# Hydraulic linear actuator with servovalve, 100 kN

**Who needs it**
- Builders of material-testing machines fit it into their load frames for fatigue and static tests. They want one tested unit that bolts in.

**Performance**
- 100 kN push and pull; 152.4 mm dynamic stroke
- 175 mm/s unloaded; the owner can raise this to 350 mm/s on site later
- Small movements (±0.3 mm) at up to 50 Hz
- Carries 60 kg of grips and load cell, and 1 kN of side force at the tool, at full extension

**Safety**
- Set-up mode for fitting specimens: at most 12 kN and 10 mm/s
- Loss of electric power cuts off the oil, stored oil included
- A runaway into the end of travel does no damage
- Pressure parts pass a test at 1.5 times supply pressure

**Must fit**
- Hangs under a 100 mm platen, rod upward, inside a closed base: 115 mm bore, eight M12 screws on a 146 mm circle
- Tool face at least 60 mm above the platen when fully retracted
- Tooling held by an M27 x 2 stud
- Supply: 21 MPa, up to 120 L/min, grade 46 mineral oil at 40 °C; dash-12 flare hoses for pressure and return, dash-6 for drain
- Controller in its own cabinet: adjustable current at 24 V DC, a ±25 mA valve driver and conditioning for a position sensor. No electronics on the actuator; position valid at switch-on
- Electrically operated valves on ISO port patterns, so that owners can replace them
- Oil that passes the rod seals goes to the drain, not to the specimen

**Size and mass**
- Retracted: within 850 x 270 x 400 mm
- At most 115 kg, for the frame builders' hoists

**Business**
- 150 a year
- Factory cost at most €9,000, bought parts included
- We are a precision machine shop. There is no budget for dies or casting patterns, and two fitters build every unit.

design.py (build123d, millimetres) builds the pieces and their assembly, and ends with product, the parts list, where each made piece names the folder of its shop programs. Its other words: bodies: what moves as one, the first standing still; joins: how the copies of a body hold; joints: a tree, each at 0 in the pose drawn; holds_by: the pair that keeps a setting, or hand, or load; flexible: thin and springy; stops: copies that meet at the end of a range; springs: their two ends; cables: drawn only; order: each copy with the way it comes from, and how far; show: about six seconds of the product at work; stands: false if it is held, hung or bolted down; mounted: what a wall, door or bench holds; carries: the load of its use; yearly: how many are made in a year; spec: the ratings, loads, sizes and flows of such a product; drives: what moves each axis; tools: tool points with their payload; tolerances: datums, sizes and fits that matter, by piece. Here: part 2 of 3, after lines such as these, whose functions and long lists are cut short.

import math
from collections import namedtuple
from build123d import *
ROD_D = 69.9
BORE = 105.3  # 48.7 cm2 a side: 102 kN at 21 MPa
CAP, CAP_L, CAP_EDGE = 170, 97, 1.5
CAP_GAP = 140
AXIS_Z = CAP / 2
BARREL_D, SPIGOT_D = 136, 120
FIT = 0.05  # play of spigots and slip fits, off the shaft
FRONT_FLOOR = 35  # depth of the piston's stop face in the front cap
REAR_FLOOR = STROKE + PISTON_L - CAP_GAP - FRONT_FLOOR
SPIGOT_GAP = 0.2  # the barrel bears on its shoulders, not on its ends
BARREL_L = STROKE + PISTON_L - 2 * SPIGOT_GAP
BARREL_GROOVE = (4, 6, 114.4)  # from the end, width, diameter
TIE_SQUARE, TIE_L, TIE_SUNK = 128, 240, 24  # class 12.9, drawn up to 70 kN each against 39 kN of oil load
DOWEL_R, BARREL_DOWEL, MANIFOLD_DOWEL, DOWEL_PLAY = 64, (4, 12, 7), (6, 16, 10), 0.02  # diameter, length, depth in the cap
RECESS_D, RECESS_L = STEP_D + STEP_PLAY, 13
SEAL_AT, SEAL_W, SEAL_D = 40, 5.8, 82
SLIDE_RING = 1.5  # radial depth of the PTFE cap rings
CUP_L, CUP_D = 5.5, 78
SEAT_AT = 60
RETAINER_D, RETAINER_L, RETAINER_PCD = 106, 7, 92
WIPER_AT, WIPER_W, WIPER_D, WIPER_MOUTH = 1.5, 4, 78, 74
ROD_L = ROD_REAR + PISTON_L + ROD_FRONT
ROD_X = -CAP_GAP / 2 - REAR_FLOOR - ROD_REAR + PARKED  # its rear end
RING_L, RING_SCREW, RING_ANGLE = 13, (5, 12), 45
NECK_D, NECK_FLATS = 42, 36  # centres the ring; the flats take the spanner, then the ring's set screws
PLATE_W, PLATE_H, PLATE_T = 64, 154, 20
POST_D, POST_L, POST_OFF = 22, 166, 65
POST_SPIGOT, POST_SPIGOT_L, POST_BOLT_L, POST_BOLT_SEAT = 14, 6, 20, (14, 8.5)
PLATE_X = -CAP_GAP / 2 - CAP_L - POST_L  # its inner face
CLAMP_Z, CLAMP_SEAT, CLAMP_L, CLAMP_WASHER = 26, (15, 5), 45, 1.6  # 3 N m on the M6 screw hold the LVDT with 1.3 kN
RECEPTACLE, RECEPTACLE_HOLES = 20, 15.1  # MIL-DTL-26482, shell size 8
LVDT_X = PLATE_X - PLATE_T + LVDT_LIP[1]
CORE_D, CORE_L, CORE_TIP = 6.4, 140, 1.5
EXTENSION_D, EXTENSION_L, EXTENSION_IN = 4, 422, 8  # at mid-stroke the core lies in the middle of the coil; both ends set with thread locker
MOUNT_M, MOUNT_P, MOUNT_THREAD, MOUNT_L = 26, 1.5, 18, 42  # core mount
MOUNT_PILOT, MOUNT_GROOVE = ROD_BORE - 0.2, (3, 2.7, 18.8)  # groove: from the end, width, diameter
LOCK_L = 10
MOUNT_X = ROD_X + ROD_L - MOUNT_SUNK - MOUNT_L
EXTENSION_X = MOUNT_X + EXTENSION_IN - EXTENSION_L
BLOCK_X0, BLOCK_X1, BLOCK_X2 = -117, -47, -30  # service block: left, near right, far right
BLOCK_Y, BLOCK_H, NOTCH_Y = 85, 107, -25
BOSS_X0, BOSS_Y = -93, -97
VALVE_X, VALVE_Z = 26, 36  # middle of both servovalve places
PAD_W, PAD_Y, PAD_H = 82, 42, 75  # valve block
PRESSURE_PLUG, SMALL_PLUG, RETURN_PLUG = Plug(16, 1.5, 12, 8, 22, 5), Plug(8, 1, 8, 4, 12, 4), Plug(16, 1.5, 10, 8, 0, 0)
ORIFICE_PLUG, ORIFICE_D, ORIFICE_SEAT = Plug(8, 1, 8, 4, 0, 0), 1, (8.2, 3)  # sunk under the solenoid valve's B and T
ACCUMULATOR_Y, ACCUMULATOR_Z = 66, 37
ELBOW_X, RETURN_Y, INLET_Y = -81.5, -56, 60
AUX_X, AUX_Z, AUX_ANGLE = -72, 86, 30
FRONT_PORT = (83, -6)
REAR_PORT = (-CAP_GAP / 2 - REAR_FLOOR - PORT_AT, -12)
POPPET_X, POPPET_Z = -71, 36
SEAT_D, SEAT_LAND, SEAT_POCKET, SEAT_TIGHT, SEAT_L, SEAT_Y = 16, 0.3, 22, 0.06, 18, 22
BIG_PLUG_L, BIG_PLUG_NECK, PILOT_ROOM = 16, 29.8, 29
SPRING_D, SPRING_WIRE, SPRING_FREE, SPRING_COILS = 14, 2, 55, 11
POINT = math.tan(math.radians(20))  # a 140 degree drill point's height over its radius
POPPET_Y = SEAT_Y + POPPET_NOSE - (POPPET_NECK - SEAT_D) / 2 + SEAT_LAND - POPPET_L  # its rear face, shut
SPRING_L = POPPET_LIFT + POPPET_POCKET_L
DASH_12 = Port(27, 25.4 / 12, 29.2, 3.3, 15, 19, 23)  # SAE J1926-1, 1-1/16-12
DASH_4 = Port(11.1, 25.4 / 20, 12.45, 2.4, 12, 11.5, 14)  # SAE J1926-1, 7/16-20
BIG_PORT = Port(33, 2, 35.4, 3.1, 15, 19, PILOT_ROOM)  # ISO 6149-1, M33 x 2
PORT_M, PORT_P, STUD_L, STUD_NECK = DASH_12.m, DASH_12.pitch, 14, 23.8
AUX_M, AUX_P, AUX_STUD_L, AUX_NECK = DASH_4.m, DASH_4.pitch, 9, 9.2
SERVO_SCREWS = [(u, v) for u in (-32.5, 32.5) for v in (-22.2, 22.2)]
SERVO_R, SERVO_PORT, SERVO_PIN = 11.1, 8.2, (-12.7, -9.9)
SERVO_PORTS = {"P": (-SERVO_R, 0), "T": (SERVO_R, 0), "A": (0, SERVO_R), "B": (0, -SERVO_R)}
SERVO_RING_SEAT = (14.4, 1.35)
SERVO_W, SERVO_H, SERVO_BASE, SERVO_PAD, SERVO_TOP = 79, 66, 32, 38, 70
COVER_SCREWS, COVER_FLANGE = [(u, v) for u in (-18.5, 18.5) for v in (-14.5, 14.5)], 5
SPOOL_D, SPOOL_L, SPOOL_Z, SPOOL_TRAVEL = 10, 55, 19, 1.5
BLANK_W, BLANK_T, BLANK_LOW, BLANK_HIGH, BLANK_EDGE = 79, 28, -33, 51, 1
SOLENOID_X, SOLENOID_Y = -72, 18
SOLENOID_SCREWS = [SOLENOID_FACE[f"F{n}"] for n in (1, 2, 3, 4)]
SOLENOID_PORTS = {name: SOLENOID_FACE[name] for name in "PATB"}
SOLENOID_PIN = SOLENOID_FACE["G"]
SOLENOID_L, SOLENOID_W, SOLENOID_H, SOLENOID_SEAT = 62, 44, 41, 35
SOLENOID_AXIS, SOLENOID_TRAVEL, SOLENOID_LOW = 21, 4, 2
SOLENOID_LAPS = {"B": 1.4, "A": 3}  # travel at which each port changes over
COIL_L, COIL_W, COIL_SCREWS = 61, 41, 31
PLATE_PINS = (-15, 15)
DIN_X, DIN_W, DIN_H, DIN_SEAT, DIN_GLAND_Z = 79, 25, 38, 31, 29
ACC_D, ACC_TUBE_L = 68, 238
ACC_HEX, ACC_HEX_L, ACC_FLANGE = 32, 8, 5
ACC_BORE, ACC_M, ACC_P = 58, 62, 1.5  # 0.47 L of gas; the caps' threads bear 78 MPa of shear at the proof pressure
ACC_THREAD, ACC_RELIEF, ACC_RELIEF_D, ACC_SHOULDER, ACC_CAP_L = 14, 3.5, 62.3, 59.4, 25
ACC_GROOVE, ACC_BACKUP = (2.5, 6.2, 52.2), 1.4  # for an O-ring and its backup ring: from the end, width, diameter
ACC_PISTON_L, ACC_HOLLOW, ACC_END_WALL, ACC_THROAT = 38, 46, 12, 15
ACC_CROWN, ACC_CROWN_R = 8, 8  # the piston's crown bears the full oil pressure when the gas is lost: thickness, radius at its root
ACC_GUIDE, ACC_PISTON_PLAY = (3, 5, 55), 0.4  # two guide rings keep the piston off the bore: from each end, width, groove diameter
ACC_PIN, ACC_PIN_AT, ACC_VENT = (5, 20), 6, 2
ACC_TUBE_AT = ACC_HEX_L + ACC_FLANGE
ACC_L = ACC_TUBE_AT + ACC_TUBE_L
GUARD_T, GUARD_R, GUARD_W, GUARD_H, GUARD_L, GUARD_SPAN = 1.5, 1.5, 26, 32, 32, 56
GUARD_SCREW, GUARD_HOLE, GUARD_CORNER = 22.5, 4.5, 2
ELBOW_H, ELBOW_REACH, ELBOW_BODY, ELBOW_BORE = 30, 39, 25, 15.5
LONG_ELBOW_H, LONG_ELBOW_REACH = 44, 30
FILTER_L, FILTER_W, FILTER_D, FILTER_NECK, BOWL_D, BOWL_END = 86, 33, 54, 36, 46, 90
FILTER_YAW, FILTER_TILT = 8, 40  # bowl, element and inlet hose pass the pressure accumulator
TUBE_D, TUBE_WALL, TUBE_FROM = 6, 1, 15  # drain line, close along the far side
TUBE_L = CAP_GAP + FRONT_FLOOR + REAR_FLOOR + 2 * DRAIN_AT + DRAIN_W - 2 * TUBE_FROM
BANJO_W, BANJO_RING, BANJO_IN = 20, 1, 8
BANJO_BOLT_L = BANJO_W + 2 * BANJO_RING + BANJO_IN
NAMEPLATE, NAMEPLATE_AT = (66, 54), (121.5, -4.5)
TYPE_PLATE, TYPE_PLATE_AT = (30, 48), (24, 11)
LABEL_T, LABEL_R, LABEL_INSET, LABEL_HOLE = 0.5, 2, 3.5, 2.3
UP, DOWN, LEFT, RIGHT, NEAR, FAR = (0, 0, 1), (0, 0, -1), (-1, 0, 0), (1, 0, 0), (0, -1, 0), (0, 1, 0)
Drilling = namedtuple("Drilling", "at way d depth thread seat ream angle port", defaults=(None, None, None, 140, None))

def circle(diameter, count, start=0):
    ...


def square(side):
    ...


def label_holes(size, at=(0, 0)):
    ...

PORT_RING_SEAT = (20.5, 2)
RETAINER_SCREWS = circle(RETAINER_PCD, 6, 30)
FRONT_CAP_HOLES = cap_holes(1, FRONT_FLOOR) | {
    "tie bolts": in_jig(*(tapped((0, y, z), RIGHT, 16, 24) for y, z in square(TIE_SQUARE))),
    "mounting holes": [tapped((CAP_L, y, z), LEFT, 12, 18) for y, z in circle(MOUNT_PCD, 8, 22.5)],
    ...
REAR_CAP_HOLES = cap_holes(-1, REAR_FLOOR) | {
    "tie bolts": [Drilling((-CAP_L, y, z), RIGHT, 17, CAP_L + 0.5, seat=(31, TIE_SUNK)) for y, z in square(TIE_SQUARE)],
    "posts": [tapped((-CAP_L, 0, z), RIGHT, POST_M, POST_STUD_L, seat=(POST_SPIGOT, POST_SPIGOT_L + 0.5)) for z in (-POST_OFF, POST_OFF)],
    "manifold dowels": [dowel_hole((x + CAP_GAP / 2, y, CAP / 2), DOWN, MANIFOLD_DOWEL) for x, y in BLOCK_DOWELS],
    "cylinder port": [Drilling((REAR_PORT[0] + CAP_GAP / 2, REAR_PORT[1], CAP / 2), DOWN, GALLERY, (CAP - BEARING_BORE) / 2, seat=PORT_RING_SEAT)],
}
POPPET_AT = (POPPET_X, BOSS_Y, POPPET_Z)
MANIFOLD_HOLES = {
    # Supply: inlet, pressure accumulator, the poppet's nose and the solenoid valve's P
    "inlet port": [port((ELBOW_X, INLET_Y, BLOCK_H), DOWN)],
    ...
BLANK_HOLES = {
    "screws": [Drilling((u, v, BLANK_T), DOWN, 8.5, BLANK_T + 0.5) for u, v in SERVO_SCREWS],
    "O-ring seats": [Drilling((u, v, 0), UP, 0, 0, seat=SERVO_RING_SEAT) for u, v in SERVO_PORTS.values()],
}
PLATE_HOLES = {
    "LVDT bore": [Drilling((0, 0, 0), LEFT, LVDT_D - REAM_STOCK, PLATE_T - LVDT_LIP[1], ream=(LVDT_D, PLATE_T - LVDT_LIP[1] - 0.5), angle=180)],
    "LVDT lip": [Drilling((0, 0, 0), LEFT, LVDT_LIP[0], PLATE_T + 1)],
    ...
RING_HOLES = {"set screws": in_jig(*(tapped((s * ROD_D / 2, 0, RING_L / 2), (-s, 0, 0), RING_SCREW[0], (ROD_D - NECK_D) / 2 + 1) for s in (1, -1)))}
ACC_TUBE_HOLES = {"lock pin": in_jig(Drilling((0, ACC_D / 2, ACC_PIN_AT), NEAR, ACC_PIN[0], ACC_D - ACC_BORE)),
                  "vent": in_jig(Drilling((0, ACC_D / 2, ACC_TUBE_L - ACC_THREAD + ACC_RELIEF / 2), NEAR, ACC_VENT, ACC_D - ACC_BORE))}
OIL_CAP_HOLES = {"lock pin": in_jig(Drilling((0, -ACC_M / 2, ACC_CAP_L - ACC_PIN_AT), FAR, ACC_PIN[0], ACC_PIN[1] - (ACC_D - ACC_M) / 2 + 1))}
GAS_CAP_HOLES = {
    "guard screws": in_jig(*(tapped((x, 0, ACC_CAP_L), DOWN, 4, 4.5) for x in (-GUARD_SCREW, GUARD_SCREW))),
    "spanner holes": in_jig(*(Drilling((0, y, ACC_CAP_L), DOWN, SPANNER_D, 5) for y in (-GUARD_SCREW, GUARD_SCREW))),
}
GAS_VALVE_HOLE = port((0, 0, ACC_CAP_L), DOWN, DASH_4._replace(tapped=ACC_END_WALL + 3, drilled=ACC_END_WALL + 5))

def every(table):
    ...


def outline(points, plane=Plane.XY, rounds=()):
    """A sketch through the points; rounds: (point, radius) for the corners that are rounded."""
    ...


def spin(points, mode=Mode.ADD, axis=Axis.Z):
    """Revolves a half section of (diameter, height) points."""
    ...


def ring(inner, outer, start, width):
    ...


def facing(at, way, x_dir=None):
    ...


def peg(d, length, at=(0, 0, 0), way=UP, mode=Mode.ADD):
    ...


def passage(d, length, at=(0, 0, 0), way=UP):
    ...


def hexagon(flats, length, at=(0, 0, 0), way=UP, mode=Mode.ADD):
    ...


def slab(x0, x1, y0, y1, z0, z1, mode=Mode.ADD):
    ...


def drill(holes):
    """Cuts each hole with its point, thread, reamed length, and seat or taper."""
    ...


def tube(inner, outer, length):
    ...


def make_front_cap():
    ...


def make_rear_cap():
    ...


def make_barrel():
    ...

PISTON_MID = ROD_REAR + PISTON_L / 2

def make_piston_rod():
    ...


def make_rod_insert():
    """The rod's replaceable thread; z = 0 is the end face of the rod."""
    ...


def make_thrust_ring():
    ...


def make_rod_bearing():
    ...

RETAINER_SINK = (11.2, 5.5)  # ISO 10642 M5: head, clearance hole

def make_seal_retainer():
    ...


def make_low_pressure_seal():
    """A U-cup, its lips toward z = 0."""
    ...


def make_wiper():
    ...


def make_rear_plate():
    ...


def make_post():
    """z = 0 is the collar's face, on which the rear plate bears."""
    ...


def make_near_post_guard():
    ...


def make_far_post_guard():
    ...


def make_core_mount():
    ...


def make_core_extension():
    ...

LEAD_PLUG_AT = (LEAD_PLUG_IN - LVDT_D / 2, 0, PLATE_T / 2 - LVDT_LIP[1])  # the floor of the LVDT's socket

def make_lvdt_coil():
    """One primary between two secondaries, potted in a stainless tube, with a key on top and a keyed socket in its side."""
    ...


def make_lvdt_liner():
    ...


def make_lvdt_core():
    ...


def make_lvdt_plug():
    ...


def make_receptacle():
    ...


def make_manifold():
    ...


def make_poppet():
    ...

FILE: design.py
SEAT_OUTSIDE = [(SEAT_POCKET - 0.6, 0), (SEAT_POCKET + SEAT_TIGHT, 0.3), (SEAT_POCKET + SEAT_TIGHT, SEAT_L - 1.5), (SEAT_POCKET - 0.8, SEAT_L)]
SEAT_INSIDE = [(SEAT_D + 2 * SEAT_LAND, 0), (SEAT_D, SEAT_LAND), (SEAT_D, SEAT_L)]


def make_poppet_seat():
    """z = 0 faces the poppet, whose cone closes on the ground land."""
    with BuildPart() as seat:
        spin([*SEAT_OUTSIDE, *SEAT_INSIDE[::-1]])
    return seat.part


def make_poppet_spring():
    return tube(SPRING_D - 2 * SPRING_WIRE, SPRING_D, SPRING_L)


def make_blanking_plate():
    with BuildPart() as plate:
        slab(-BLANK_W / 2, BLANK_W / 2, BLANK_LOW, BLANK_HIGH, 0, BLANK_T)
        chamfer(plate.edges().group_by(Axis.Z)[-1], BLANK_EDGE)
        drill(every(BLANK_HOLES))
    return plate.part


def label(size):
    with BuildPart() as plate:
        with BuildSketch():
            RectangleRounded(*size, LABEL_R)
            with Locations(*label_holes(size)):
                Circle(LABEL_HOLE / 2, mode=Mode.SUBTRACT)
        extrude(amount=LABEL_T)
    return plate.part


def make_nameplate():
    return label(NAMEPLATE)


def make_type_plate():
    return label(TYPE_PLATE)


def make_drain_tube():
    return tube(TUBE_D - 2 * TUBE_WALL, TUBE_D, TUBE_L)


# ---- Accumulators ----
ACC_MOUTH = [(ACC_M + 1, 0), (ACC_M, 0.5), (ACC_M, ACC_THREAD), (ACC_SHOULDER, ACC_THREAD), (ACC_BORE, ACC_THREAD + 2)]
ACC_LAND = [(ACC_BORE - FIT - 1.4, 0), (ACC_BORE - FIT, 1.5), (ACC_BORE - FIT, ACC_CAP_L - ACC_THREAD)]  # from a cap's inner end


def make_accumulator_tube():
    end = [*ACC_MOUTH[::-1], (ACC_D - 1, 0), (ACC_D, 0.5)]
    with BuildPart() as shell:
        spin([*end, *((d, ACC_TUBE_L - z) for d, z in end[::-1])])
        for start in (ACC_THREAD - ACC_RELIEF, ACC_TUBE_L - ACC_THREAD):
            spin(ring(ACC_M - 1, ACC_RELIEF_D, start, ACC_RELIEF), Mode.SUBTRACT)
        drill(every(ACC_TUBE_HOLES))
    return shell.part


OIL_CAP_L = ACC_CAP_L + ACC_TUBE_AT  # inner end to the manifold's face
OIL_CAP_SECTION = [*ACC_LAND[:2], (ACC_BORE - FIT, ACC_CAP_L - ACC_THREAD + 1), (ACC_M - 2, ACC_CAP_L - ACC_THREAD + 1), (ACC_M, ACC_CAP_L - ACC_THREAD + 2),
                   (ACC_M, ACC_CAP_L), (ACC_D - 1, ACC_CAP_L), (ACC_D, ACC_CAP_L + 0.5)]
OIL_CAP_RELIEF = (ACC_M - 2.4, ACC_CAP_L - 3, 3)
STUD_NECK_L = 4


def make_oil_cap():
    flange, end = ACC_CAP_L + ACC_FLANGE, OIL_CAP_L + STUD_L
    with BuildPart() as cap:
        spin([(0, 0), *OIL_CAP_SECTION, (ACC_D, flange - 1), (ACC_D - 2, flange), (PORT_M, flange), (PORT_M, end - 1.5), (PORT_M - 3, end), (0, end)])
        hexagon(ACC_HEX, ACC_HEX_L, (0, 0, flange))
        for d, start, width in ((ACC_GROOVE[2], *ACC_GROOVE[:2]), OIL_CAP_RELIEF, (STUD_NECK, OIL_CAP_L, STUD_NECK_L)):
            spin(ring(d, ACC_D + 1, start, width), Mode.SUBTRACT)
        passage(ACC_THROAT, end)
        drill(every(OIL_CAP_HOLES))
    return cap.part


GAS_CAP_SECTION = [*ACC_LAND, (ACC_M - 1.8, ACC_CAP_L - ACC_THREAD), (ACC_M, ACC_CAP_L - ACC_THREAD + 0.9), (ACC_M, ACC_CAP_L - 1), (ACC_M - 2, ACC_CAP_L)]


def make_gas_cap():
    with BuildPart() as cap:
        spin([(0, 0), *GAS_CAP_SECTION, (0, ACC_CAP_L)])
        spin(ring(ACC_GROOVE[2], ACC_D, *ACC_GROOVE[:2]), Mode.SUBTRACT)
        passage(ACC_HOLLOW, ACC_CAP_L - ACC_END_WALL)
        drill([GAS_VALVE_HOLE, *every(GAS_CAP_HOLES)])
    return cap.part


ACC_PISTON_D, ACC_SEAL_W = ACC_BORE - ACC_PISTON_PLAY, ACC_GROOVE[1] + ACC_BACKUP
ACC_SEAL_GROOVE = (ACC_GROOVE[2], (ACC_PISTON_L - ACC_SEAL_W) / 2, ACC_SEAL_W)
ACC_GUIDE_GROOVES = [(ACC_GUIDE[2], at, ACC_GUIDE[1]) for at in (ACC_GUIDE[0], ACC_PISTON_L - ACC_GUIDE[0] - ACC_GUIDE[1])]


def make_accumulator_piston():
    with BuildPart() as piston:
        peg(ACC_PISTON_D, ACC_PISTON_L)
        chamfer(piston.edges().filter_by(GeomType.CIRCLE), 1)
        passage(ACC_HOLLOW, ACC_PISTON_L, (0, 0, ACC_CROWN))
        fillet(piston.edges().filter_by_position(Axis.Z, ACC_CROWN, ACC_CROWN), ACC_CROWN_R)
        for d, start, width in (ACC_SEAL_GROOVE, *ACC_GUIDE_GROOVES):
            spin(ring(d, ACC_D, start, width), Mode.SUBTRACT)
    return piston.part


def make_accumulator_seal():
    """An X-ring, whose four lobes keep it from rolling; z = 0 is its middle."""
    bore, cord = O_RINGS["Accumulator O-ring"]
    lobe = cord / 5
    with BuildPart() as seal:
        with BuildSketch(Plane.XZ):
            with Locations(((bore + cord) / 2, 0)):
                Rectangle(cord - 1.2 * lobe, cord - 1.2 * lobe)
                with Locations(*square(cord - 2 * lobe)):
                    Circle(lobe)
        revolve(axis=Axis.Z)
    return seal.part


def make_valve_guard():
    """A hat of sheet over the gas valve; its feet lie on z = 0."""
    t, w, h, s = GUARD_T, GUARD_W / 2, GUARD_H, GUARD_SPAN / 2
    half = [(w, h), (w, t), (s, t), (s, 0), (w - t, 0), (w - t, h - t)]
    radii = [((w, h), GUARD_R + t), ((w, t), GUARD_R), ((w - t, 0), GUARD_R + t), ((w - t, h - t), GUARD_R)]
    with BuildPart() as guard:
        extrude(outline(half + [(-x, z) for x, z in half[::-1]], Plane.XZ, [((k * x, z), r) for (x, z), r in radii for k in (-1, 1)]), GUARD_L / 2, both=True)
        fillet([e for e in guard.edges().filter_by(Axis.Z) if abs(e.center().X) > s - t], GUARD_CORNER)
        for x in (-GUARD_SCREW, GUARD_SCREW):
            passage(GUARD_HOLE, t, (x, 0, 0))
    return guard.part


AUX_NECK_L = 2.6
SMALL_STUD = [(AUX_NECK, 0), (AUX_NECK, -AUX_NECK_L), (AUX_M, -AUX_NECK_L), (AUX_M, 0.5 - AUX_STUD_L), (AUX_M - 1, -AUX_STUD_L)]


def make_gas_valve():
    with BuildPart() as valve:
        spin([(0, 0), *SMALL_STUD, (0, -AUX_STUD_L)])
        hexagon(14, 5)
        peg(7.7, 15, (0, 0, 5))
    return valve.part


def make_gas_valve_cap():
    with BuildPart() as cap:
        hexagon(9, 9, (0, 0, 12))
        spin([(0, 21), (9, 21), (8, 24), (0, 24)])
        passage(7.7, 8, (0, 0, 12))
    return cap.part


# ---- Servovalve: z = 0 is its port face, the spool runs along y ----
FLAPPER_Z = SERVO_PAD + 12


def make_servovalve_body():
    w, h = SERVO_W / 2, SERVO_H / 2
    pad = [(17, h - 2), (24.5, 14), (w - 3, 12), (w - 3, -12), (24.5, -14), (17, 2 - h)]
    with BuildPart() as body:
        with BuildSketch() as base:
            with BuildLine():
                ThreePointArc((-w, h - 3), (0, h), (w, h - 3))
                Line((w, h - 3), (w, 3 - h))
                ThreePointArc((w, 3 - h), (0, -h), (-w, 3 - h))
                Line((-w, 3 - h), (-w, h - 3))
            make_face()
            fillet(base.vertices(), 5)
        extrude(amount=SERVO_BASE)
        chamfer(body.edges().group_by(Axis.Z)[-1], 1)
        extrude(outline(pad[::-1] + [(-x, y) for x, y in pad], Plane.XY.offset(SERVO_BASE - 1)), SERVO_PAD - SERVO_BASE + 1, taper=12)
        peg(2.5, 2.5, (*SERVO_PIN, 0), DOWN)
        for x, y in SERVO_SCREWS:
            passage(8.5, SERVO_BASE, (x, y, 0))
        for s in (-1, 1):  # heads of the end caps' screws
            for x, z in ((-22, 6), (22, 6), (-14, 23), (14, 23)):
                passage(6, 4, (x, s * (h - 2.5), z), (0, s, 0))
                peg(5, 1.3, (x, s * (h - 2.5), z), (0, s, 0))
                hexagon(2.5, 3, (x, s * (h - 2.5), z), (0, s, 0), Mode.SUBTRACT)
        end = SPOOL_L / 2 + SPOOL_TRAVEL
        passage(SPOOL_D, 2 * end, (0, -end, SPOOL_Z), FAR)
        for name, (x, y) in SERVO_PORTS.items():
            passage(*SERVO_RING_SEAT, (x, y, 0))
            passage(SERVO_PORT, SPOOL_Z - 6.5 if name in "AB" else SPOOL_Z + 4, (x, y, 0))
        passage(7, 44, (-14, -22, SPOOL_Z), FAR)
        passage(6.5, SERVO_R + 1, (0, 0, SPOOL_Z), RIGHT)
        for s in (-1, 1):
            passage(18, 5, (0, s * SERVO_R - 2.5, SPOOL_Z), FAR)
            passage(6, 14, (0, s * 19, SPOOL_Z), LEFT)
            passage(1.6, 13.5, (0, s * (end - 1.2), SPOOL_Z))
            passage(2, end - 1, (0, s, SPOOL_Z + 13), (0, s, 0))  # to the nozzle
        passage(5, SERVO_PAD, (0, 0, SPOOL_Z + 3.5))
        passage(14, 3, (0, 0, SERVO_PAD), DOWN)  # the torque motor's seat
        for x, y in COVER_SCREWS:
            passage(3, 7, (x, y, SERVO_PAD), DOWN)
    return body.part


def make_servovalve_spool():
    with BuildPart() as spool:
        peg(5.5, SPOOL_L, (0, -SPOOL_L / 2, 0), FAR)
        for s in (-1, 1):
            peg(SPOOL_D - 0.03, 5.4, (0, s * SERVO_R - 2.7, 0), FAR)
            peg(SPOOL_D - 0.03, 3.5, (0, s * SPOOL_L / 2, 0), (0, -s, 0))
    return spool.part


def make_servovalve_cover():
    flange = [(14, 27), (22.5, 16), (22.5, -16), (14, -27)]
    with BuildPart() as cover:
        extrude(outline(flange + [(-x, y) for x, y in flange[::-1]], Plane.XY.offset(SERVO_PAD)), COVER_FLANGE, dir=UP)
        spin([(0, SERVO_PAD + COVER_FLANGE), (40, SERVO_PAD + COVER_FLANGE), (36, SERVO_TOP - 2), (33, SERVO_TOP), (0, SERVO_TOP)])
        with BuildPart() as ridge:
            slab(-12, 12, -32, 28, SERVO_PAD, SERVO_TOP)
            fillet(ridge.edges().group_by(Axis.Z)[-1] + ridge.edges().filter_by(Axis.Z), 1.5)
        slab(-11, 11, -9, 4, SERVO_TOP, SERVO_TOP + 0.8)
        for x, y in COVER_SCREWS:
            passage(3.4, COVER_FLANGE, (x, y, SERVO_PAD))
        passage(32, SERVO_TOP - SERVO_PAD - 3, (0, 0, SERVO_PAD))
        slab(-9, 9, -28, 24, SERVO_PAD, SERVO_TOP - 3, Mode.SUBTRACT)
        passage(12, 6, (0, -27, SERVO_TOP - 13), NEAR)
    return cover.part


def make_servovalve_receptacle():
    """MS3102 14S-2P; z = 0 lies on the cover."""
    with BuildPart() as receptacle:
        spin([(0, -4), (12, -4), (12, 0), (21, 0), (21, 2), (19, 2), (19, 14), (16.5, 14), (16.5, 4), (0, 4)])
        for x, y in circle(8, 4, 45):
            peg(1.6, 8, (x, y, 4))
    return receptacle.part


def make_torque_motor():
    """Pole pieces and the two permanent magnets."""
    with BuildPart() as motor:
        slab(-10, 10, -11, 11, SERVO_PAD, FLAPPER_Z + 10)
        slab(-6.5, 6.5, -12, 12, FLAPPER_Z - 6.5, FLAPPER_Z + 6.5, Mode.SUBTRACT)
        peg(14, 3, (0, 0, SERVO_PAD), DOWN)
        passage(7, 11, (0, 0, SERVO_PAD - 3))
    return motor.part


def make_torque_motor_coil():
    return tube(6, 13, 7)


def make_flapper():
    """Armature, flexure tube, flapper and the feedback wire with its ball."""
    with BuildPart() as flapper:
        slab(-2, 2, -14, 14, FLAPPER_Z - 1, FLAPPER_Z + 1)
        spin([(0, SPOOL_Z + 3.5), (0.8, SPOOL_Z + 3.5), (1, SPOOL_Z + 11), (2.5, SPOOL_Z + 11), (2.5, SERVO_PAD - 3), (7, SERVO_PAD - 3), (7, SERVO_PAD + 2),
              (3.5, SERVO_PAD + 2), (3.5, FLAPPER_Z), (0, FLAPPER_Z)])
        with Locations((0, 0, SPOOL_Z + 3.5)):
            Sphere(0.7)
    return flapper.part


# ---- Solenoid valve: z = 0 is its port face, the spool runs along x ----
SOLENOID_MID = SOLENOID_PORTS["P"][0]


def make_solenoid_body():
    with BuildPart() as body:
        slab(-SOLENOID_L / 2, SOLENOID_L / 2, -SOLENOID_W / 2, SOLENOID_W / 2, 0, SOLENOID_H)
        fillet(body.edges().filter_by(Axis.Z), 2)
        peg(30, 4, (-SOLENOID_L / 2, 0, SOLENOID_AXIS), LEFT)
        peg(3, 3, (*SOLENOID_PIN, 0), DOWN)
        for x, y in SOLENOID_SCREWS:
            passage(5.5, SOLENOID_H, (x, y, 0))
            passage(9.2, SOLENOID_H, (x, y, SOLENOID_SEAT))
        passage(10, 52 + SOLENOID_TRAVEL, (SOLENOID_MID - 28, 0, SOLENOID_AXIS), RIGHT)
        for name, (x, y) in SOLENOID_PORTS.items():
            passage(12.8, 1.35, (x, y, 0))
            passage(4, SOLENOID_AXIS + 2 * (name in "PT"), (x, y, 0))
        passage(4, 11, (SOLENOID_MID, 0, SOLENOID_AXIS), FAR)
        passage(4, 38, (SOLENOID_MID - 19, SOLENOID_PORTS["T"][1], SOLENOID_AXIS), RIGHT)
        for s in (-1, 1):
            passage(4, 11, (SOLENOID_MID + s * 17, 0, SOLENOID_AXIS), NEAR)
        for y, z in square(COIL_SCREWS):
            passage(4, 5.5, (SOLENOID_L / 2, y, SOLENOID_AXIS + z), LEFT)
        for y in PLATE_PINS:
            passage(2, 5, (0, y, SOLENOID_H), DOWN)
    return body.part


def make_solenoid_spool():
    """At rest it joins P to A and B to T."""
    with BuildPart() as spool:
        peg(5, 52, (-26, 0, 0), RIGHT)
        for name, lap in SOLENOID_LAPS.items():
            peg(9.97, 4.2, (SOLENOID_PORTS[name][0] - SOLENOID_MID + lap - SOLENOID_TRAVEL / 2 - 2.1, 0, 0), RIGHT)
    return spool.part


def make_solenoid_plate():
    with BuildPart() as plate:
        with BuildSketch(Plane.XY.offset(SOLENOID_H)):
            RectangleRounded(SOLENOID_L - 1, SOLENOID_W - 1, 2)
            with Locations(*SOLENOID_SCREWS):
                Circle(4.6, mode=Mode.SUBTRACT)
        extrude(amount=1)
        for y in PLATE_PINS:
            passage(LABEL_HOLE, 1, (0, y, SOLENOID_H))
    return plate.part


def make_solenoid_coil():
    x0, top = SOLENOID_L / 2, SOLENOID_AXIS + COIL_W / 2
    with BuildPart() as coil:
        slab(x0, x0 + COIL_L, -COIL_W / 2, COIL_W / 2, top - COIL_W, top)
        fillet(coil.edges().filter_by(Axis.X), 2)
        peg(31, 5, (x0 + COIL_L, 0, SOLENOID_AXIS), RIGHT)
        for y, z in square(COIL_SCREWS):
            passage(4.5, COIL_L, (x0, y, SOLENOID_AXIS + z), RIGHT)
        peg(14, 24, (x0 + COIL_L, 0, SOLENOID_AXIS), RIGHT)
        passage(8, 3, (x0 + COIL_L + 24, 0, SOLENOID_AXIS), LEFT)  # manual override
        for x in (-9, 9):  # blades to EN 175301-803 form A
            slab(DIN_X + x - 0.4, DIN_X + x + 0.4, -3, 3, top, top + 8)
        passage(3, 6, (DIN_X, 0, top), DOWN)
    return coil.part


def make_solenoid_nut():
    with BuildPart() as nut:
        spin([(14, 0), (28, 0), (28, 4), (24, 13), (14, 13)])
    return nut.part


def make_solenoid_plug():
    with BuildPart() as plug:
        with BuildSketch():
            RectangleRounded(DIN_W, DIN_W, 2.5)
        extrude(amount=DIN_H)
        chamfer(plug.edges().group_by(Axis.Z)[-1], 1)
        for z in (2, *range(11, 33, 3)):  # gasket line and grip ribs
            with BuildSketch(Plane.XY.offset(z)):
                RectangleRounded(DIN_W + 1.2, DIN_W + 1.2, 3)
            extrude(amount=1.2)
        peg(17, 26, (0, 0, DIN_GLAND_Z), LEFT)
        passage(12, 10, (-26, 0, DIN_GLAND_Z), RIGHT)
        passage(3.4, DIN_H)
        passage(6.5, DIN_H, (0, 0, DIN_SEAT))
        for x in (-9, 9):
            slab(x - 0.4, x + 0.4, -3, 3, 0, 8.5, Mode.SUBTRACT)
    return plug.part


def make_solenoid_receptacle():
    """MS3102 10SL-3P on the plug's neck: the coil lies across pins A and B."""
    with BuildPart() as receptacle:
        spin([(0, -8), (12, -8), (12, 0), (17.5, 0), (17.5, 5), (13, 5), (13, 7), (14, 7), (14, 20), (11.5, 20), (11.5, 11), (0, 11)])
        for x, y in circle(5.5, 3):
            peg(1.6, 7, (x, y, 11))
    return receptacle.part


# ---- Fittings: z = 0 is the port's face ----
def stud(at, way, m=PORT_M, length=STUD_L, neck=STUD_NECK, flats=30):
    """An adjustable O-ring stud that points along `way`, with its washer and locknut behind `at`."""
    k = m / PORT_M
    with BuildPart(mode=Mode.PRIVATE) as part:
        spin([(0, length), (m - 2 * k, length), (m, length - k), (m, STUD_NECK_L * length / STUD_L), (neck, STUD_NECK_L * length / STUD_L), (neck, 0),
              (flats * 1.13, 0), (flats * 1.13, -1.5 * k), (neck, -1.5 * k), (neck, -length), (0, -length)])
        hexagon(flats, 0.55 * length, (0, 0, -1.5 * k), DOWN)
    add(facing(at, way) * part.part)


def forging(size, height, low, arm):
    """The body of an elbow: up from `low` to the corner, and along x to `arm`."""
    r = size / 2
    side = [(-r, low), (r, low), (r, height - r), (arm, height - r), (arm, height + r), (-r, height + r)]
    with BuildPart() as body:
        extrude(outline(side, Plane.XZ, [((-r, height + r), 0.55 * size)]), r, both=True)
        fillet([e for e in body.edges() if abs(abs(e.center().Y) - r) < 1e-6 and (e.center().X < 0 or e.center().Z > height) and e.center().X < arm - 1e-6], 0.2 * size)
    return body.part


def flare(d, bore, length, at, way):
    """A 37 degree flare end, SAE J514."""
    with BuildPart(mode=Mode.PRIVATE) as end:
        spin([(0, 0), (d, 0), (d, 0.68 * length), (0.88 * d, 0.72 * length), (0.88 * d, 0.82 * length), (bore + 1.5, length), (0, length)])
    add(facing(at, way) * end.part)


def make_elbow():
    arm = ELBOW_BODY / 2 + 2
    with BuildPart() as elbow:
        stud((0, 0, 0), DOWN)
        add(forging(ELBOW_BODY, ELBOW_H, 13, arm))
        flare(PORT_M, ELBOW_BORE, ELBOW_REACH - arm, (arm, 0, ELBOW_H), RIGHT)
        passage(ELBOW_BORE, ELBOW_H + STUD_L + ELBOW_BORE / 2, (0, 0, -STUD_L))
        passage(ELBOW_BORE - 0.5, ELBOW_REACH, (0, 0, ELBOW_H), RIGHT)
    return elbow.part


def make_long_elbow():
    with BuildPart() as elbow:
        stud((0, 0, 0), DOWN)
        add(forging(ELBOW_BODY, LONG_ELBOW_H, 13, LONG_ELBOW_REACH - 12))
        stud((LONG_ELBOW_REACH, 0, LONG_ELBOW_H), RIGHT)
        passage(ELBOW_BORE, LONG_ELBOW_H + STUD_L + ELBOW_BORE / 2, (0, 0, -STUD_L))
        passage(ELBOW_BORE - 0.5, LONG_ELBOW_REACH + STUD_L, (0, 0, LONG_ELBOW_H), RIGHT)
    return elbow.part


def make_auxiliary_elbow():
    """Dash-4, with its flare end capped."""
    height = 19
    with BuildPart() as elbow:
        stud((0, 0, 0), DOWN, AUX_M, AUX_STUD_L, AUX_NECK, 13)
        add(forging(10, height, 8, 11))
        peg(9, 3, (11, 0, height), RIGHT)
        hexagon(11, 7, (14, 0, height), RIGHT)
        passage(4.4, height + AUX_STUD_L + 2.2, (0, 0, -AUX_STUD_L))
        passage(4, 18, (0, 0, height), RIGHT)
    return elbow.part


def make_filter_head():
    """The outlet is at the origin, the inlet at x = FILTER_L, the bowl below the middle."""
    mid, w = FILTER_L / 2, FILTER_W / 2
    with BuildPart() as head:
        slab(0, FILTER_L, -w, w, -w - 3, w)
        chamfer(head.edges().filter_by(Axis.X).group_by(Axis.Z)[-1], 8)
        with BuildPart(mode=Mode.PRIVATE) as drum:
            section = [(0, w - 6), (FILTER_D / 2, w - 6), (FILTER_D / 2, 2 - FILTER_NECK), (FILTER_D / 2 - 2, -FILTER_NECK), (0, -FILTER_NECK)]
            revolve(outline(section, Plane.XZ, [(section[1], 18)]), Axis.Z)
        add(Pos(mid, 0, 0) * drum.part)
        drill([Drilling((x, 0, 0), way, PORT_M, DASH_12.tapped, port=DASH_12) for x, way in ((0, RIGHT), (FILTER_L, LEFT))])
        for x in (10, FILTER_L - 10):  # bracket holes
            for y, way in ((-w, FAR), (w, NEAR)):
                passage(4, 5, (x, y, -w + 0.5), way)
        passage(42, FILTER_NECK - 16, (mid, 0, -FILTER_NECK))
        passage(16, mid, (0, 0, 0), RIGHT)
        passage(15, 24, (mid, 0, -17))
        passage(16, 28, (FILTER_L, 0, 0), LEFT)
        slab(mid + 15, mid + 20, -7, 7, -17, 0, Mode.SUBTRACT)
    return head.part


def make_filter_bowl():
    top, neck, end = 10 - FILTER_NECK, -FILTER_NECK, -BOWL_END
    with BuildPart() as bowl:
        spin([(37, top), (42, top), (42, neck), (BOWL_D + 4, neck), (BOWL_D + 4, neck - 5), (BOWL_D, neck - 6), (BOWL_D, neck - 14), (BOWL_D - 2, neck - 15),
              (BOWL_D - 2, neck - 18), (BOWL_D, neck - 19), (BOWL_D, end + 3), (BOWL_D - 6, end), (0, end), (0, end + 6), (37, end + 6)])
    return bowl.part


def make_filter_element():
    with BuildPart() as element:
        spin([(12, -10), (15, -10), (15, -16), (27, -16), (27, 6 - BOWL_END), (0, 6 - BOWL_END), (0, 9 - BOWL_END), (12, 9 - BOWL_END)])
        with PolarLocations(11, 8):
            with Locations((0, 0, -6 - BOWL_END / 2 + 1)):
                Box(9, 3, BOWL_END - 34, mode=Mode.SUBTRACT)
    return element.part


def make_check_valve():
    return tube(12.5, 16, 16)


def make_bleed_valve():
    seat = PAD_H - VALVE_Z + POINT * (6 - 4.5) / 2
    with BuildPart() as valve:
        spin([(0, 5), (11, 5), (11, 3), (16, 2), (16, 0), *SMALL_STUD, (5.5, -AUX_STUD_L), (5.5, -20), (4, -21), (4, 3 - seat), (5.3, 2 - seat), (5.3, 0.8 - seat),
              (2.5, -2 - seat), (0, -2 - seat)])
        with BuildSketch(Plane.XY.offset(5)):  # a low head, which clears the blanking plate
            Circle(11)
            Rectangle(22, 16, mode=Mode.INTERSECT)
        extrude(amount=6)
        chamfer(valve.edges().group_by(Axis.Z)[-1], 1)
    return valve.part


def banjo(outlet):
    """Its cutting-ring end points along x, and the outlet the other way."""
    middle = BANJO_W / 2
    with BuildPart() as fitting:
        peg(18, BANJO_W)
        peg(10, TUBE_FROM, (0, 0, middle), RIGHT)
        hexagon(14, 12, (TUBE_FROM, 0, middle), RIGHT)
        if outlet:
            peg(11, 22, (0, 0, middle), LEFT)
            flare(14.3, 7.5, 14, (-22, 0, middle), LEFT)
            passage(6, 36, (0, 0, middle), LEFT)
        passage(10.1, BANJO_W)
        passage(13, 8, (0, 0, middle - 4))
        passage(4.5, TUBE_FROM, (0, 0, middle), RIGHT)
        passage(TUBE_D, 12, (TUBE_FROM, 0, middle), RIGHT)
    return fitting.part


def make_drain_banjo():
    return banjo(False)


def make_drain_tee():
    return banjo(True)


def make_banjo_bolt():
    middle = BANJO_RING + BANJO_W / 2
    with BuildPart() as bolt:
        hexagon(14, 5)
        shank(10, BANJO_BOLT_L)
        passage(5.5, BANJO_BOLT_L, (0, 0, 3 - middle), DOWN)
        passage(4.5, 10, (-5, 0, -middle), RIGHT)
    return bolt.part


def make_poppet_plug():
    with BuildPart() as plug:
        spin([(0, 4.5), (33, 4.5), (41, 2), (41, 0), (BIG_PLUG_NECK, 0), (BIG_PLUG_NECK, -4), (BIG_PORT.m, -4), (BIG_PORT.m, 1 - BIG_PLUG_L), (BIG_PORT.m - 2, -BIG_PLUG_L),
              (0, -BIG_PLUG_L)])
        hexagon(14, 9, (0, 0, 4.5), DOWN, Mode.SUBTRACT)
    return plug.part


# ---- Standard parts ----
def headless(d, length, key, socket, orifice=0):
    with BuildPart() as plug:
        peg(d, length, way=DOWN)
        chamfer(plug.edges().filter_by(GeomType.CIRCLE), 0.6)
        hexagon(key, socket, way=DOWN, mode=Mode.SUBTRACT)
        if orifice:
            passage(orifice, length, way=DOWN)
    return plug.part


def collared(size):
    with BuildPart() as plug:
        shank(size.m, size.length)
        spin([(0, 0), (size.collar, 0), (size.collar, size.collar_l - 0.5), (size.collar - 1, size.collar_l), (0, size.collar_l)])
        hexagon(size.key, size.collar_l + 1, (0, 0, size.collar_l), DOWN, Mode.SUBTRACT)
    return plug.part


def shank(d, length):
    tip = min(0.12 * d, 0.6)
    spin([(0, 0), (d, 0), (d, tip - length), (d - 2 * tip, -length), (0, -length)])


def cap_screw(d, length):
    head, key = {3: (5.5, 2.5), 4: (7, 3), 5: (8.5, 4), 6: (10, 5), 8: (13, 6), 16: (24, 14)}[d]
    with BuildPart() as screw:
        shank(d, length)
        spin([(0, 0), (head, 0), (head, 0.9 * d), (head - 0.2 * d, d), (0, d)])
        hexagon(key, 0.55 * d, (0, 0, d), DOWN, Mode.SUBTRACT)
    return screw.part


def pan_screw(d, length):
    head, high = {2.5: (5, 2.1), 3: (5.6, 2.4), 4: (8, 3.1)}[d]
    with BuildPart() as screw:
        shank(d, length)
        spin([(0, 0), (head, 0), (head, 0.45 * high), (0.6 * head, high), (0, high)])
        for x, y in ((0.25 * head, 0.05 * head), (0.05 * head, 0.25 * head)):
            slab(-x, x, -y, y, 0.4 * high, high, Mode.SUBTRACT)
    return screw.part


def countersunk_screw(d, length):
    head, key = {5: (RETAINER_SINK[0], 3)}[d]
    with BuildPart() as screw:
        shank(d, length)
        spin([(0, 0), (head, 0), (d, (d - head) / 2), (0, (d - head) / 2)])
        hexagon(key, 0.44 * d, way=DOWN, mode=Mode.SUBTRACT)
    return screw.part


def make_clamp_screw():
    with BuildPart() as screw:
        hexagon(10, 4)
        spin([(0, 0), (10, 0), (11.5, 0.6), (11.5, 3.4), (10, 4), (0, 4)], Mode.INTERSECT)
        shank(6, CLAMP_L)
    return screw.part


def grooved_pin(length):
    with BuildPart() as pin:
        spin([(0, 1.2), (2, 0.9), (3.5, 0), (2, 0), (2, 0.6 - length), (1.5, -length), (0, -length)])
    return pin.part


def dowel(d, length):
    with BuildPart() as pin:
        peg(d, length)
        chamfer(pin.edges().filter_by(GeomType.CIRCLE), d / 10)
    return pin.part


def make_lock_pin():
    d, length = ACC_PIN
    with BuildPart() as pin:
        spin([(d - 2, 0), (d - 1, 0), (d, -1), (d, 1 - length), (d - 1, -length), (d - 2, -length)])
        slab(-0.3, 0.3, -d, 0, -length, 0, Mode.SUBTRACT)
    return pin.part


O_RINGS = {  # bore, cord
    "Rod seal O-ring": (72.4, 5.3), "Piston seal O-ring": (92.5, 5.3), "Barrel O-ring": (114, 3.5), "Accumulator O-ring": (52, 3.5),
    "Core mount O-ring": (18.5, 2), "Cylinder port O-ring": (15.5, 2.5), "Port O-ring": (23.5, 2.95), "Poppet plug O-ring": (29.6, 2.9),
    "Small port O-ring": (8.9, 1.8), "Servovalve O-ring": (10.8, 1.8), "Solenoid O-ring": (9.2, 1.8),
}


def o_ring(name):
    bore, cord = O_RINGS[name]
    with BuildPart() as part:
        Torus((bore + cord) / 2, cord / 2)
    return part.part


# ---- Places ----
def on_axis(x, side=1, z=0, y=0, x_dir=FAR):
    return facing((x, y, AXIS_Z + z), (side, 0, 0), x_dir)


def in_caps(depth):
    """At that depth beyond each stop face, looking outward: rear, then front."""
    return [on_axis(side * (CAP_GAP / 2 + floor + depth), side) for side, floor in ((-1, REAR_FLOOR), (1, FRONT_FLOOR))]


def mouths(place, holes, sunk=None):
    """Looking out of each hole, from the floor of its seat, or from `sunk` below its mouth."""
    return [place * facing(h.at, -Vector(h.way)) * Pos(0, 0, -(sunk if sunk is not None else h.seat[1] if h.seat else 0)) for h in holes]


def manifold_holes(*names):
    return [h for name in names for h in MANIFOLD_HOLES[name]]


FRONT_CAP, REAR_CAP = Pos(CAP_GAP / 2, 0, AXIS_Z), Pos(-CAP_GAP / 2, 0, AXIS_Z)
BARREL = on_axis(-CAP_GAP / 2 - REAR_FLOOR + SPIGOT_GAP)
BARREL_ENDS = [BARREL, BARREL * facing((0, 0, BARREL_L), DOWN)]
ROD = on_axis(ROD_X, x_dir=DOWN)
ROD_END = ROD * Pos(0, 0, ROD_L) * Rot(0, 0, -90 - RING_ANGLE)
LVDT_PLACE = on_axis(LVDT_X)
PLATE = Pos(PLATE_X, 0, AXIS_Z)
MANIFOLD = Pos(0, 0, CAP)
SERVO = MANIFOLD * facing((VALVE_X, -PAD_Y, VALVE_Z), NEAR, RIGHT)
BLANK = MANIFOLD * facing((VALVE_X, PAD_Y, VALVE_Z), FAR, LEFT)
SOLENOID = MANIFOLD * Pos(SOLENOID_X, SOLENOID_Y, BLOCK_H)
DIN = SOLENOID * Pos(DIN_X, 0, SOLENOID_AXIS + COIL_W / 2)
ACCUMULATORS = [MANIFOLD * facing((BLOCK_X0, y, ACCUMULATOR_Z), LEFT, FAR) for y in (ACCUMULATOR_Y, -ACCUMULATOR_Y)]  # pressure, return
OIL_CAPS = [a * facing((0, 0, OIL_CAP_L), DOWN, RIGHT) for a in ACCUMULATORS]
GAS_CAPS = [a * Pos(0, 0, ACC_L - ACC_CAP_L) for a in ACCUMULATORS]

ACC_PISTONS = [a * Pos(0, 0, OIL_CAP_L) for a in ACCUMULATORS]
INLET = MANIFOLD * Pos(ELBOW_X, INLET_Y, BLOCK_H) * Rot(0, 0, 180 + FILTER_YAW)
FILTER = INLET * Pos(LONG_ELBOW_REACH, 0, LONG_ELBOW_H) * Rot(-FILTER_TILT, 0, 0)
FILTER_INLET = FILTER * facing((FILTER_L, 0, 0), RIGHT, DOWN)
OUTLET = MANIFOLD * Pos(ELBOW_X, RETURN_Y, BLOCK_H) * Rot(0, 0, 180)
DRAINS = [place * facing(holes["drain"][0].at, FAR, way) for place, holes, way in ((REAR_CAP, REAR_CAP_HOLES, RIGHT), (FRONT_CAP, FRONT_CAP_HOLES, LEFT))]
NAMEPLATE_PLACE = facing((NAMEPLATE_AT[0], -CAP / 2, AXIS_Z + NAMEPLATE_AT[1]), NEAR, RIGHT)
TYPE_PLATE_PLACE = MANIFOLD * Pos(*TYPE_PLATE_AT, PAD_H)
RECEPTACLE_PLACE = PLATE * facing((-PLATE_T / 2, -PLATE_W / 2, 0), NEAR, RIGHT)
PRESSURE_GALLERIES = manifold_holes("switched gallery", "pilot gallery", "rear galleries", "front gallery", "return riser")
SMALL_GALLERIES = manifold_holes("pilot drop", "air vent", "solenoid feed")
CLAMP_PLACE = mouths(PLATE, PLATE_HOLES["clamp screw way"])[0]

if __name__ == "__main__":
    bearing, retainer, retainer_screw = make_rod_bearing(), make_seal_retainer(), countersunk_screw(5, 16)
    rod_seal, cup, wiper = tube(ROD_D, ROD_D + 2 * SLIDE_RING, SEAL_W - 0.3), make_low_pressure_seal(), make_wiper()
    backup, tie_bolt, tie_washer = tube(BARREL_GROOVE[2], SPIGOT_D, 1.5), cap_screw(16, TIE_L), tube(17, 30, 3)
    post, post_bolt, small_screw, guard_screw = make_post(), cap_screw(8, POST_BOLT_L), pan_screw(2.5, 6), pan_screw(4, 6)
    plug, small_plug, return_plug = collared(PRESSURE_PLUG), collared(SMALL_PLUG), headless(RETURN_PLUG.m, RETURN_PLUG.length, RETURN_PLUG.key, 5)
    long_pin, short_pin = grooved_pin(5), grooved_pin(4)
    block_screw, foot_screw, servo_screw, blank_screw, solenoid_screw = cap_screw(8, 110), cap_screw(8, 16), cap_screw(8, 45), cap_screw(8, 40), cap_screw(5, 45)
    acc_tube, oil_cap, gas_cap, acc_piston = make_accumulator_tube(), make_oil_cap(), make_gas_cap(), make_accumulator_piston()
    gas_valve, valve_cap, elbow, motor_coil = make_gas_valve(), make_gas_valve_cap(), make_elbow(), make_torque_motor_coil()
    cover_screw, coil_screw, banjo_bolt, sealing_ring = cap_screw(3, 10), cap_screw(4, 65), make_banjo_bolt(), tube(10.2, 14, BANJO_RING)
    rings = {name: o_ring(name) for name in O_RINGS}
    barrel_dowel, manifold_dowel, ring_screw, lock_pin = dowel(*BARREL_DOWEL[:2]), dowel(*MANIFOLD_DOWEL[:2]), headless(*RING_SCREW, 2.5, 3.5), make_lock_pin()
    orifice, bleed_valve = headless(ORIFICE_PLUG.m, ORIFICE_PLUG.length, ORIFICE_PLUG.key, 4, ORIFICE_D), make_bleed_valve()
    acc_seal, acc_backup, guide_ring = make_accumulator_seal(), tube(ACC_GROOVE[2], ACC_BORE, ACC_BACKUP), tube(ACC_GUIDE[2], ACC_BORE - FIT, ACC_GUIDE[1] - 0.2)
    backup_at = ACC_GROOVE[0] + ACC_GROOVE[1] - ACC_BACKUP
    assembly = Compound(children=[
        REAR_CAP * make_rear_cap(),  # Rear cap-1
        FRONT_CAP * make_front_cap(),  # Front cap-1
        BARREL * make_barrel(),  # Barrel-1
        *[mouths(cap, holes["barrel dowel"], BARREL_DOWEL[2])[0] * barrel_dowel for cap, holes in ((REAR_CAP, REAR_CAP_HOLES), (FRONT_CAP, FRONT_CAP_HOLES))],  # Barrel dowel
        *[end * Pos(0, 0, BARREL_GROOVE[0] + (BARREL_GROOVE[1] - 1.5) / 2) * rings["Barrel O-ring"] for end in BARREL_ENDS],  # Barrel O-ring
        *[end * Pos(0, 0, BARREL_GROOVE[0] + BARREL_GROOVE[1] - 1.5) * backup for end in BARREL_ENDS],  # Backup ring
        *[place * bearing for place in in_caps(RECESS_L)],  # Rod bearing
        *[place * rod_seal for place in in_caps(SEAL_AT + 0.15)],  # Rod seal
        *[place * rings["Rod seal O-ring"] for place in in_caps(SEAL_AT + SEAL_W / 2)],  # Rod seal O-ring
        *[place * cup for place in in_caps(SEAT_AT - CUP_L)],  # Low-pressure seal
        *[place * retainer for place in in_caps(SEAT_AT)],  # Seal retainer
        *[place * wiper for place in in_caps(SEAT_AT + WIPER_AT)],  # Wiper
        *[place * Pos(x, y) * retainer_screw for place in in_caps(SEAT_AT + RETAINER_L) for x, y in RETAINER_SCREWS],  # Retainer screw
        *[place * tie_washer for place in mouths(REAR_CAP, REAR_CAP_HOLES["tie bolts"])],  # Tie washer
        *[place * Pos(0, 0, 3) * tie_bolt for place in mouths(REAR_CAP, REAR_CAP_HOLES["tie bolts"])],  # Tie bolt
        ROD * make_piston_rod(),  # Piston rod-1
        ROD * Pos(0, 0, PISTON_MID - SEAL_W / 2 + 0.15) * tube(BORE - 2 * SLIDE_RING, BORE, SEAL_W - 0.3),  # Piston seal-1
        ROD * Pos(0, 0, PISTON_MID) * rings["Piston seal O-ring"],  # Piston seal O-ring-1
        ROD_END * make_rod_insert(),  # Rod insert-1
        ROD_END * make_thrust_ring(),  # Thrust ring-1
        *[place * ring_screw for place in mouths(ROD_END, RING_HOLES["set screws"], (ROD_D - NECK_FLATS) / 2 - RING_SCREW[1])],  # Ring screw
        on_axis(MOUNT_X) * make_core_mount(),  # Core mount-1
        on_axis(MOUNT_X + MOUNT_GROOVE[0] + MOUNT_GROOVE[1] / 2) * rings["Core mount O-ring"],  # Core mount O-ring-1
        on_axis(MOUNT_X + MOUNT_L + LOCK_L) * headless(MOUNT_M, LOCK_L, 12, LOCK_L),  # Locking screw-1
        on_axis(EXTENSION_X) * make_core_extension(),  # Core extension-1
        on_axis(EXTENSION_X + EXTENSION_IN - CORE_L) * make_lvdt_core(),  # LVDT core-1
        LVDT_PLACE * make_lvdt_coil(),  # LVDT coil-1
        LVDT_PLACE * make_lvdt_liner(),  # LVDT liner-1
        LVDT_PLACE * facing(LEAD_PLUG_AT, LEFT, FAR) * make_lvdt_plug(),  # LVDT plug-1
        PLATE * make_rear_plate(),  # Rear plate-1
        *[on_axis(PLATE_X, z=z, x_dir=UP) * post for z in (-POST_OFF, POST_OFF)],  # Post
        *[place * post_bolt for place in mouths(PLATE, PLATE_HOLES["post bolt heads"])],  # Post bolt
        CLAMP_PLACE * tube(6.4, 12, CLAMP_WASHER),  # Clamp washer-1
        CLAMP_PLACE * Pos(0, 0, CLAMP_WASHER) * make_clamp_screw(),  # Clamp screw-1
        RECEPTACLE_PLACE * make_receptacle(),  # LVDT receptacle-1
        *[RECEPTACLE_PLACE * Pos(x, y, 1.5) * small_screw for x, y in square(RECEPTACLE_HOLES)],  # Receptacle screw
        MANIFOLD * make_manifold(),  # Manifold-1
        *[place * plug for place in mouths(FRONT_CAP, FRONT_CAP_HOLES["galleries"]) + mouths(MANIFOLD, PRESSURE_GALLERIES)],  # Gallery plug
        *[place * return_plug for place in mouths(MANIFOLD, manifold_holes("return galleries"))],  # Return plug
        *[place * small_plug for place in mouths(FRONT_CAP, FRONT_CAP_HOLES["air vent"]) + mouths(MANIFOLD, SMALL_GALLERIES)],  # Small plug
        *[place * orifice for place in mouths(MANIFOLD, manifold_holes("ramp and vent", "poppet damper"))],  # Orifice plug
        *[place * manifold_dowel for place in mouths(REAR_CAP, REAR_CAP_HOLES["manifold dowels"], MANIFOLD_DOWEL[2])],  # Manifold dowel
        *[Pos(x, y, CAP - PORT_RING_SEAT[1] / 2) * rings["Cylinder port O-ring"] for x, y in (REAR_PORT, FRONT_PORT)],  # Cylinder port O-ring
        *[place * block_screw for place in mouths(MANIFOLD, manifold_holes("block screws"))],  # Manifold screw
        *[place * foot_screw for place in mouths(MANIFOLD, manifold_holes("foot screws"))],  # Foot screw
        MANIFOLD * facing((POPPET_X, POPPET_Y, POPPET_Z), FAR) * make_poppet(),  # Poppet-1
        MANIFOLD * facing((POPPET_X, SEAT_Y, POPPET_Z), FAR) * make_poppet_seat(),  # Poppet seat-1
        MANIFOLD * facing((POPPET_X, BOSS_Y + BIG_PLUG_L, POPPET_Z), FAR) * make_poppet_spring(),  # Poppet spring-1
        MANIFOLD * facing(POPPET_AT, NEAR, RIGHT) * Rot(0, 0, 30) * make_poppet_plug(),  # Poppet plug-1
        mouths(MANIFOLD, manifold_holes("poppet plug"), BIG_PORT.deep / 2)[0] * rings["Poppet plug O-ring"],  # Poppet plug O-ring-1
        SERVO * make_servovalve_body(),  # Servovalve body-1
        SERVO * Pos(0, 0, SPOOL_Z) * make_servovalve_spool(),  # Servovalve spool-1
        SERVO * make_servovalve_cover(),  # Servovalve cover-1
        SERVO * facing((0, -32, SERVO_TOP - 13), NEAR) * make_servovalve_receptacle(),  # Servovalve receptacle-1
        SERVO * make_torque_motor(),  # Torque motor-1
        *[SERVO * facing((0, 4 * s, FLAPPER_Z), (0, s, 0)) * motor_coil for s in (-1, 1)],  # Torque motor coil
        SERVO * make_flapper(),  # Flapper-1
        *[SERVO * Pos(x, y, SERVO_PAD + COVER_FLANGE) * cover_screw for x, y in COVER_SCREWS],  # Cover screw
        *[SERVO * Pos(x, y, SERVO_BASE) * servo_screw for x, y in SERVO_SCREWS],  # Servovalve screw
        BLANK * make_blanking_plate(),  # Blanking plate-1
        *[BLANK * Pos(x, y, BLANK_T) * blank_screw for x, y in SERVO_SCREWS],  # Blanking screw
        *[face * Pos(x, y, SERVO_RING_SEAT[1] / 2) * rings["Servovalve O-ring"] for face in (SERVO, BLANK) for x, y in SERVO_PORTS.values()],  # Servovalve O-ring
        SOLENOID * make_solenoid_body(),  # Solenoid valve body-1
        SOLENOID * Pos(SOLENOID_MID + SOLENOID_TRAVEL / 2, 0, SOLENOID_AXIS) * make_solenoid_spool(),  # Solenoid spool-1
        SOLENOID * make_solenoid_plate(),  # Solenoid valve plate-1
        SOLENOID * make_solenoid_coil(),  # Solenoid coil-1
        SOLENOID * facing((SOLENOID_L / 2 + COIL_L + 5, 0, SOLENOID_AXIS), RIGHT) * make_solenoid_nut(),  # Solenoid nut-1
        *[SOLENOID * facing((SOLENOID_L / 2 + COIL_L, y, SOLENOID_AXIS + z), RIGHT) * coil_screw for y, z in square(COIL_SCREWS)],  # Coil screw
        *[SOLENOID * Pos(0, y, SOLENOID_H + 1) * long_pin for y in PLATE_PINS],  # Nameplate pin
        *[SOLENOID * Pos(x, y, SOLENOID_SEAT) * solenoid_screw for x, y in SOLENOID_SCREWS],  # Solenoid screw
        *[SOLENOID * Pos(x, y, 0.675) * rings["Solenoid O-ring"] for x, y in SOLENOID_PORTS.values()],  # Solenoid O-ring
        DIN * make_solenoid_plug(),  # Solenoid plug-1
        DIN * facing((-26, 0, DIN_GLAND_Z), LEFT) * make_solenoid_receptacle(),  # Solenoid receptacle-1
        DIN * Pos(0, 0, DIN_SEAT) * pan_screw(3, 35),  # Plug screw-1
        *[place * oil_cap for place in OIL_CAPS],  # Accumulator oil cap
        *[place * Pos(0, 0, ACC_TUBE_AT) * acc_tube for place in ACCUMULATORS],  # Accumulator tube
        *[place * acc_piston for place in ACC_PISTONS],  # Accumulator piston
        *[place * gas_cap for place in GAS_CAPS],  # Accumulator gas cap
        *[place * Pos(0, 0, (ACC_GROOVE[0] + backup_at) / 2) * rings["Accumulator O-ring"] for place in OIL_CAPS + GAS_CAPS],  # Accumulator O-ring
        *[place * Pos(0, 0, backup_at) * acc_backup for place in OIL_CAPS + GAS_CAPS],  # Accumulator backup ring
        *[place * Pos(0, 0, ACC_SEAL_GROOVE[1] + z) * acc_backup for place in ACC_PISTONS for z in (0, ACC_SEAL_W - ACC_BACKUP)],  # Accumulator backup ring
        *[place * Pos(0, 0, ACC_PISTON_L / 2) * acc_seal for place in ACC_PISTONS],  # Accumulator seal
        *[place * Pos(0, 0, start + 0.1) * guide_ring for place in ACC_PISTONS for _, start, _ in ACC_GUIDE_GROOVES],  # Guide ring
        *[mouths(place * Pos(0, 0, ACC_TUBE_AT), ACC_TUBE_HOLES["lock pin"])[0] * lock_pin for place in ACCUMULATORS],  # Lock pin
        *[place * Pos(0, 0, ACC_L) * gas_valve for place in ACCUMULATORS],  # Gas valve
        *[place * Pos(0, 0, ACC_L) * valve_cap for place in ACCUMULATORS],  # Gas valve cap
        ACCUMULATORS[1] * Pos(0, 0, ACC_L) * make_valve_guard(),  # Valve guard-1
        *[ACCUMULATORS[1] * Pos(x, 0, ACC_L + GUARD_T) * guard_screw for x in (-GUARD_SCREW, GUARD_SCREW)],  # Guard screw
        PLATE * make_near_post_guard(),  # Near post guard-1
        PLATE * make_far_post_guard(),  # Far post guard-1
        *[place * guard_screw for place in mouths(PLATE, PLATE_HOLES["guard screws"], -GUARD_T)],  # Guard screw
        INLET * make_long_elbow(),  # Long elbow-1
        *[place * elbow for place in (FILTER_INLET, OUTLET)],  # Elbow
        FILTER * make_filter_head(),  # Filter head-1
        FILTER * Pos(FILTER_L / 2, 0, 0) * make_filter_bowl(),  # Filter bowl-1
        FILTER * Pos(FILTER_L / 2, 0, 0) * make_filter_element(),  # Filter element-1
        FILTER * facing((DASH_12.tapped, 0, 0), RIGHT) * make_check_valve(),  # Check valve-1
        *[place * Pos(0, 0, -DASH_12.deep / 2) * rings["Port O-ring"] for place in (*ACCUMULATORS, INLET, OUTLET, FILTER * facing((0, 0, 0), LEFT), FILTER_INLET)],  # Port O-ring
        MANIFOLD * facing((AUX_X, -BLOCK_Y, AUX_Z), NEAR, DOWN) * Rot(0, 0, AUX_ANGLE) * make_auxiliary_elbow(),  # Auxiliary elbow-1
        *[place * rings["Small port O-ring"] for body, holes in (*((cap, [GAS_VALVE_HOLE]) for cap in GAS_CAPS), (MANIFOLD, manifold_holes("auxiliary port", "bleed port", "release port")))
          for place in mouths(body, holes, DASH_4.deep / 2)],  # Small port O-ring
        *[place * bleed_valve for place in mouths(MANIFOLD, manifold_holes("bleed port", "release port"))],  # Bleed valve
        DRAINS[0] * Pos(0, 0, BANJO_RING) * make_drain_tee(),  # Drain tee-1
        DRAINS[1] * Pos(0, 0, BANJO_RING) * make_drain_banjo(),  # Drain banjo-1
        DRAINS[0] * facing((TUBE_FROM, 0, BANJO_RING + BANJO_W / 2), RIGHT) * make_drain_tube(),  # Drain tube-1
        *[place * Pos(0, 0, z) * sealing_ring for z in (0, BANJO_RING + BANJO_W) for place in DRAINS],  # Sealing ring
        *[place * Pos(0, 0, BANJO_BOLT_L - BANJO_IN) * banjo_bolt for place in DRAINS],  # Banjo bolt
        NAMEPLATE_PLACE * make_nameplate(),  # Nameplate-1
        *[NAMEPLATE_PLACE * Pos(x, y, LABEL_T) * long_pin for x, y in label_holes(NAMEPLATE)],  # Nameplate pin
        TYPE_PLATE_PLACE * make_type_plate(),  # Type plate-1
        *[TYPE_PLATE_PLACE * Pos(x, y, LABEL_T) * short_pin for x, y in label_holes(TYPE_PLATE)],  # Type plate pin
    ])


# ---- Product ----
def copies(name, *numbers):
    return [f"{name}-{n}" for n in numbers]


def span(name, first, last):
    return copies(name, *range(first, last + 1))


def thread(male, d, pitch, start, end):
    ends = [list(p) if isinstance(p, (tuple, Vector)) else [0, 0, p] for p in (start, end)]
    return {"male": male, "d": d, "pitch": pitch, "from": ends[0], "to": ends[1]}
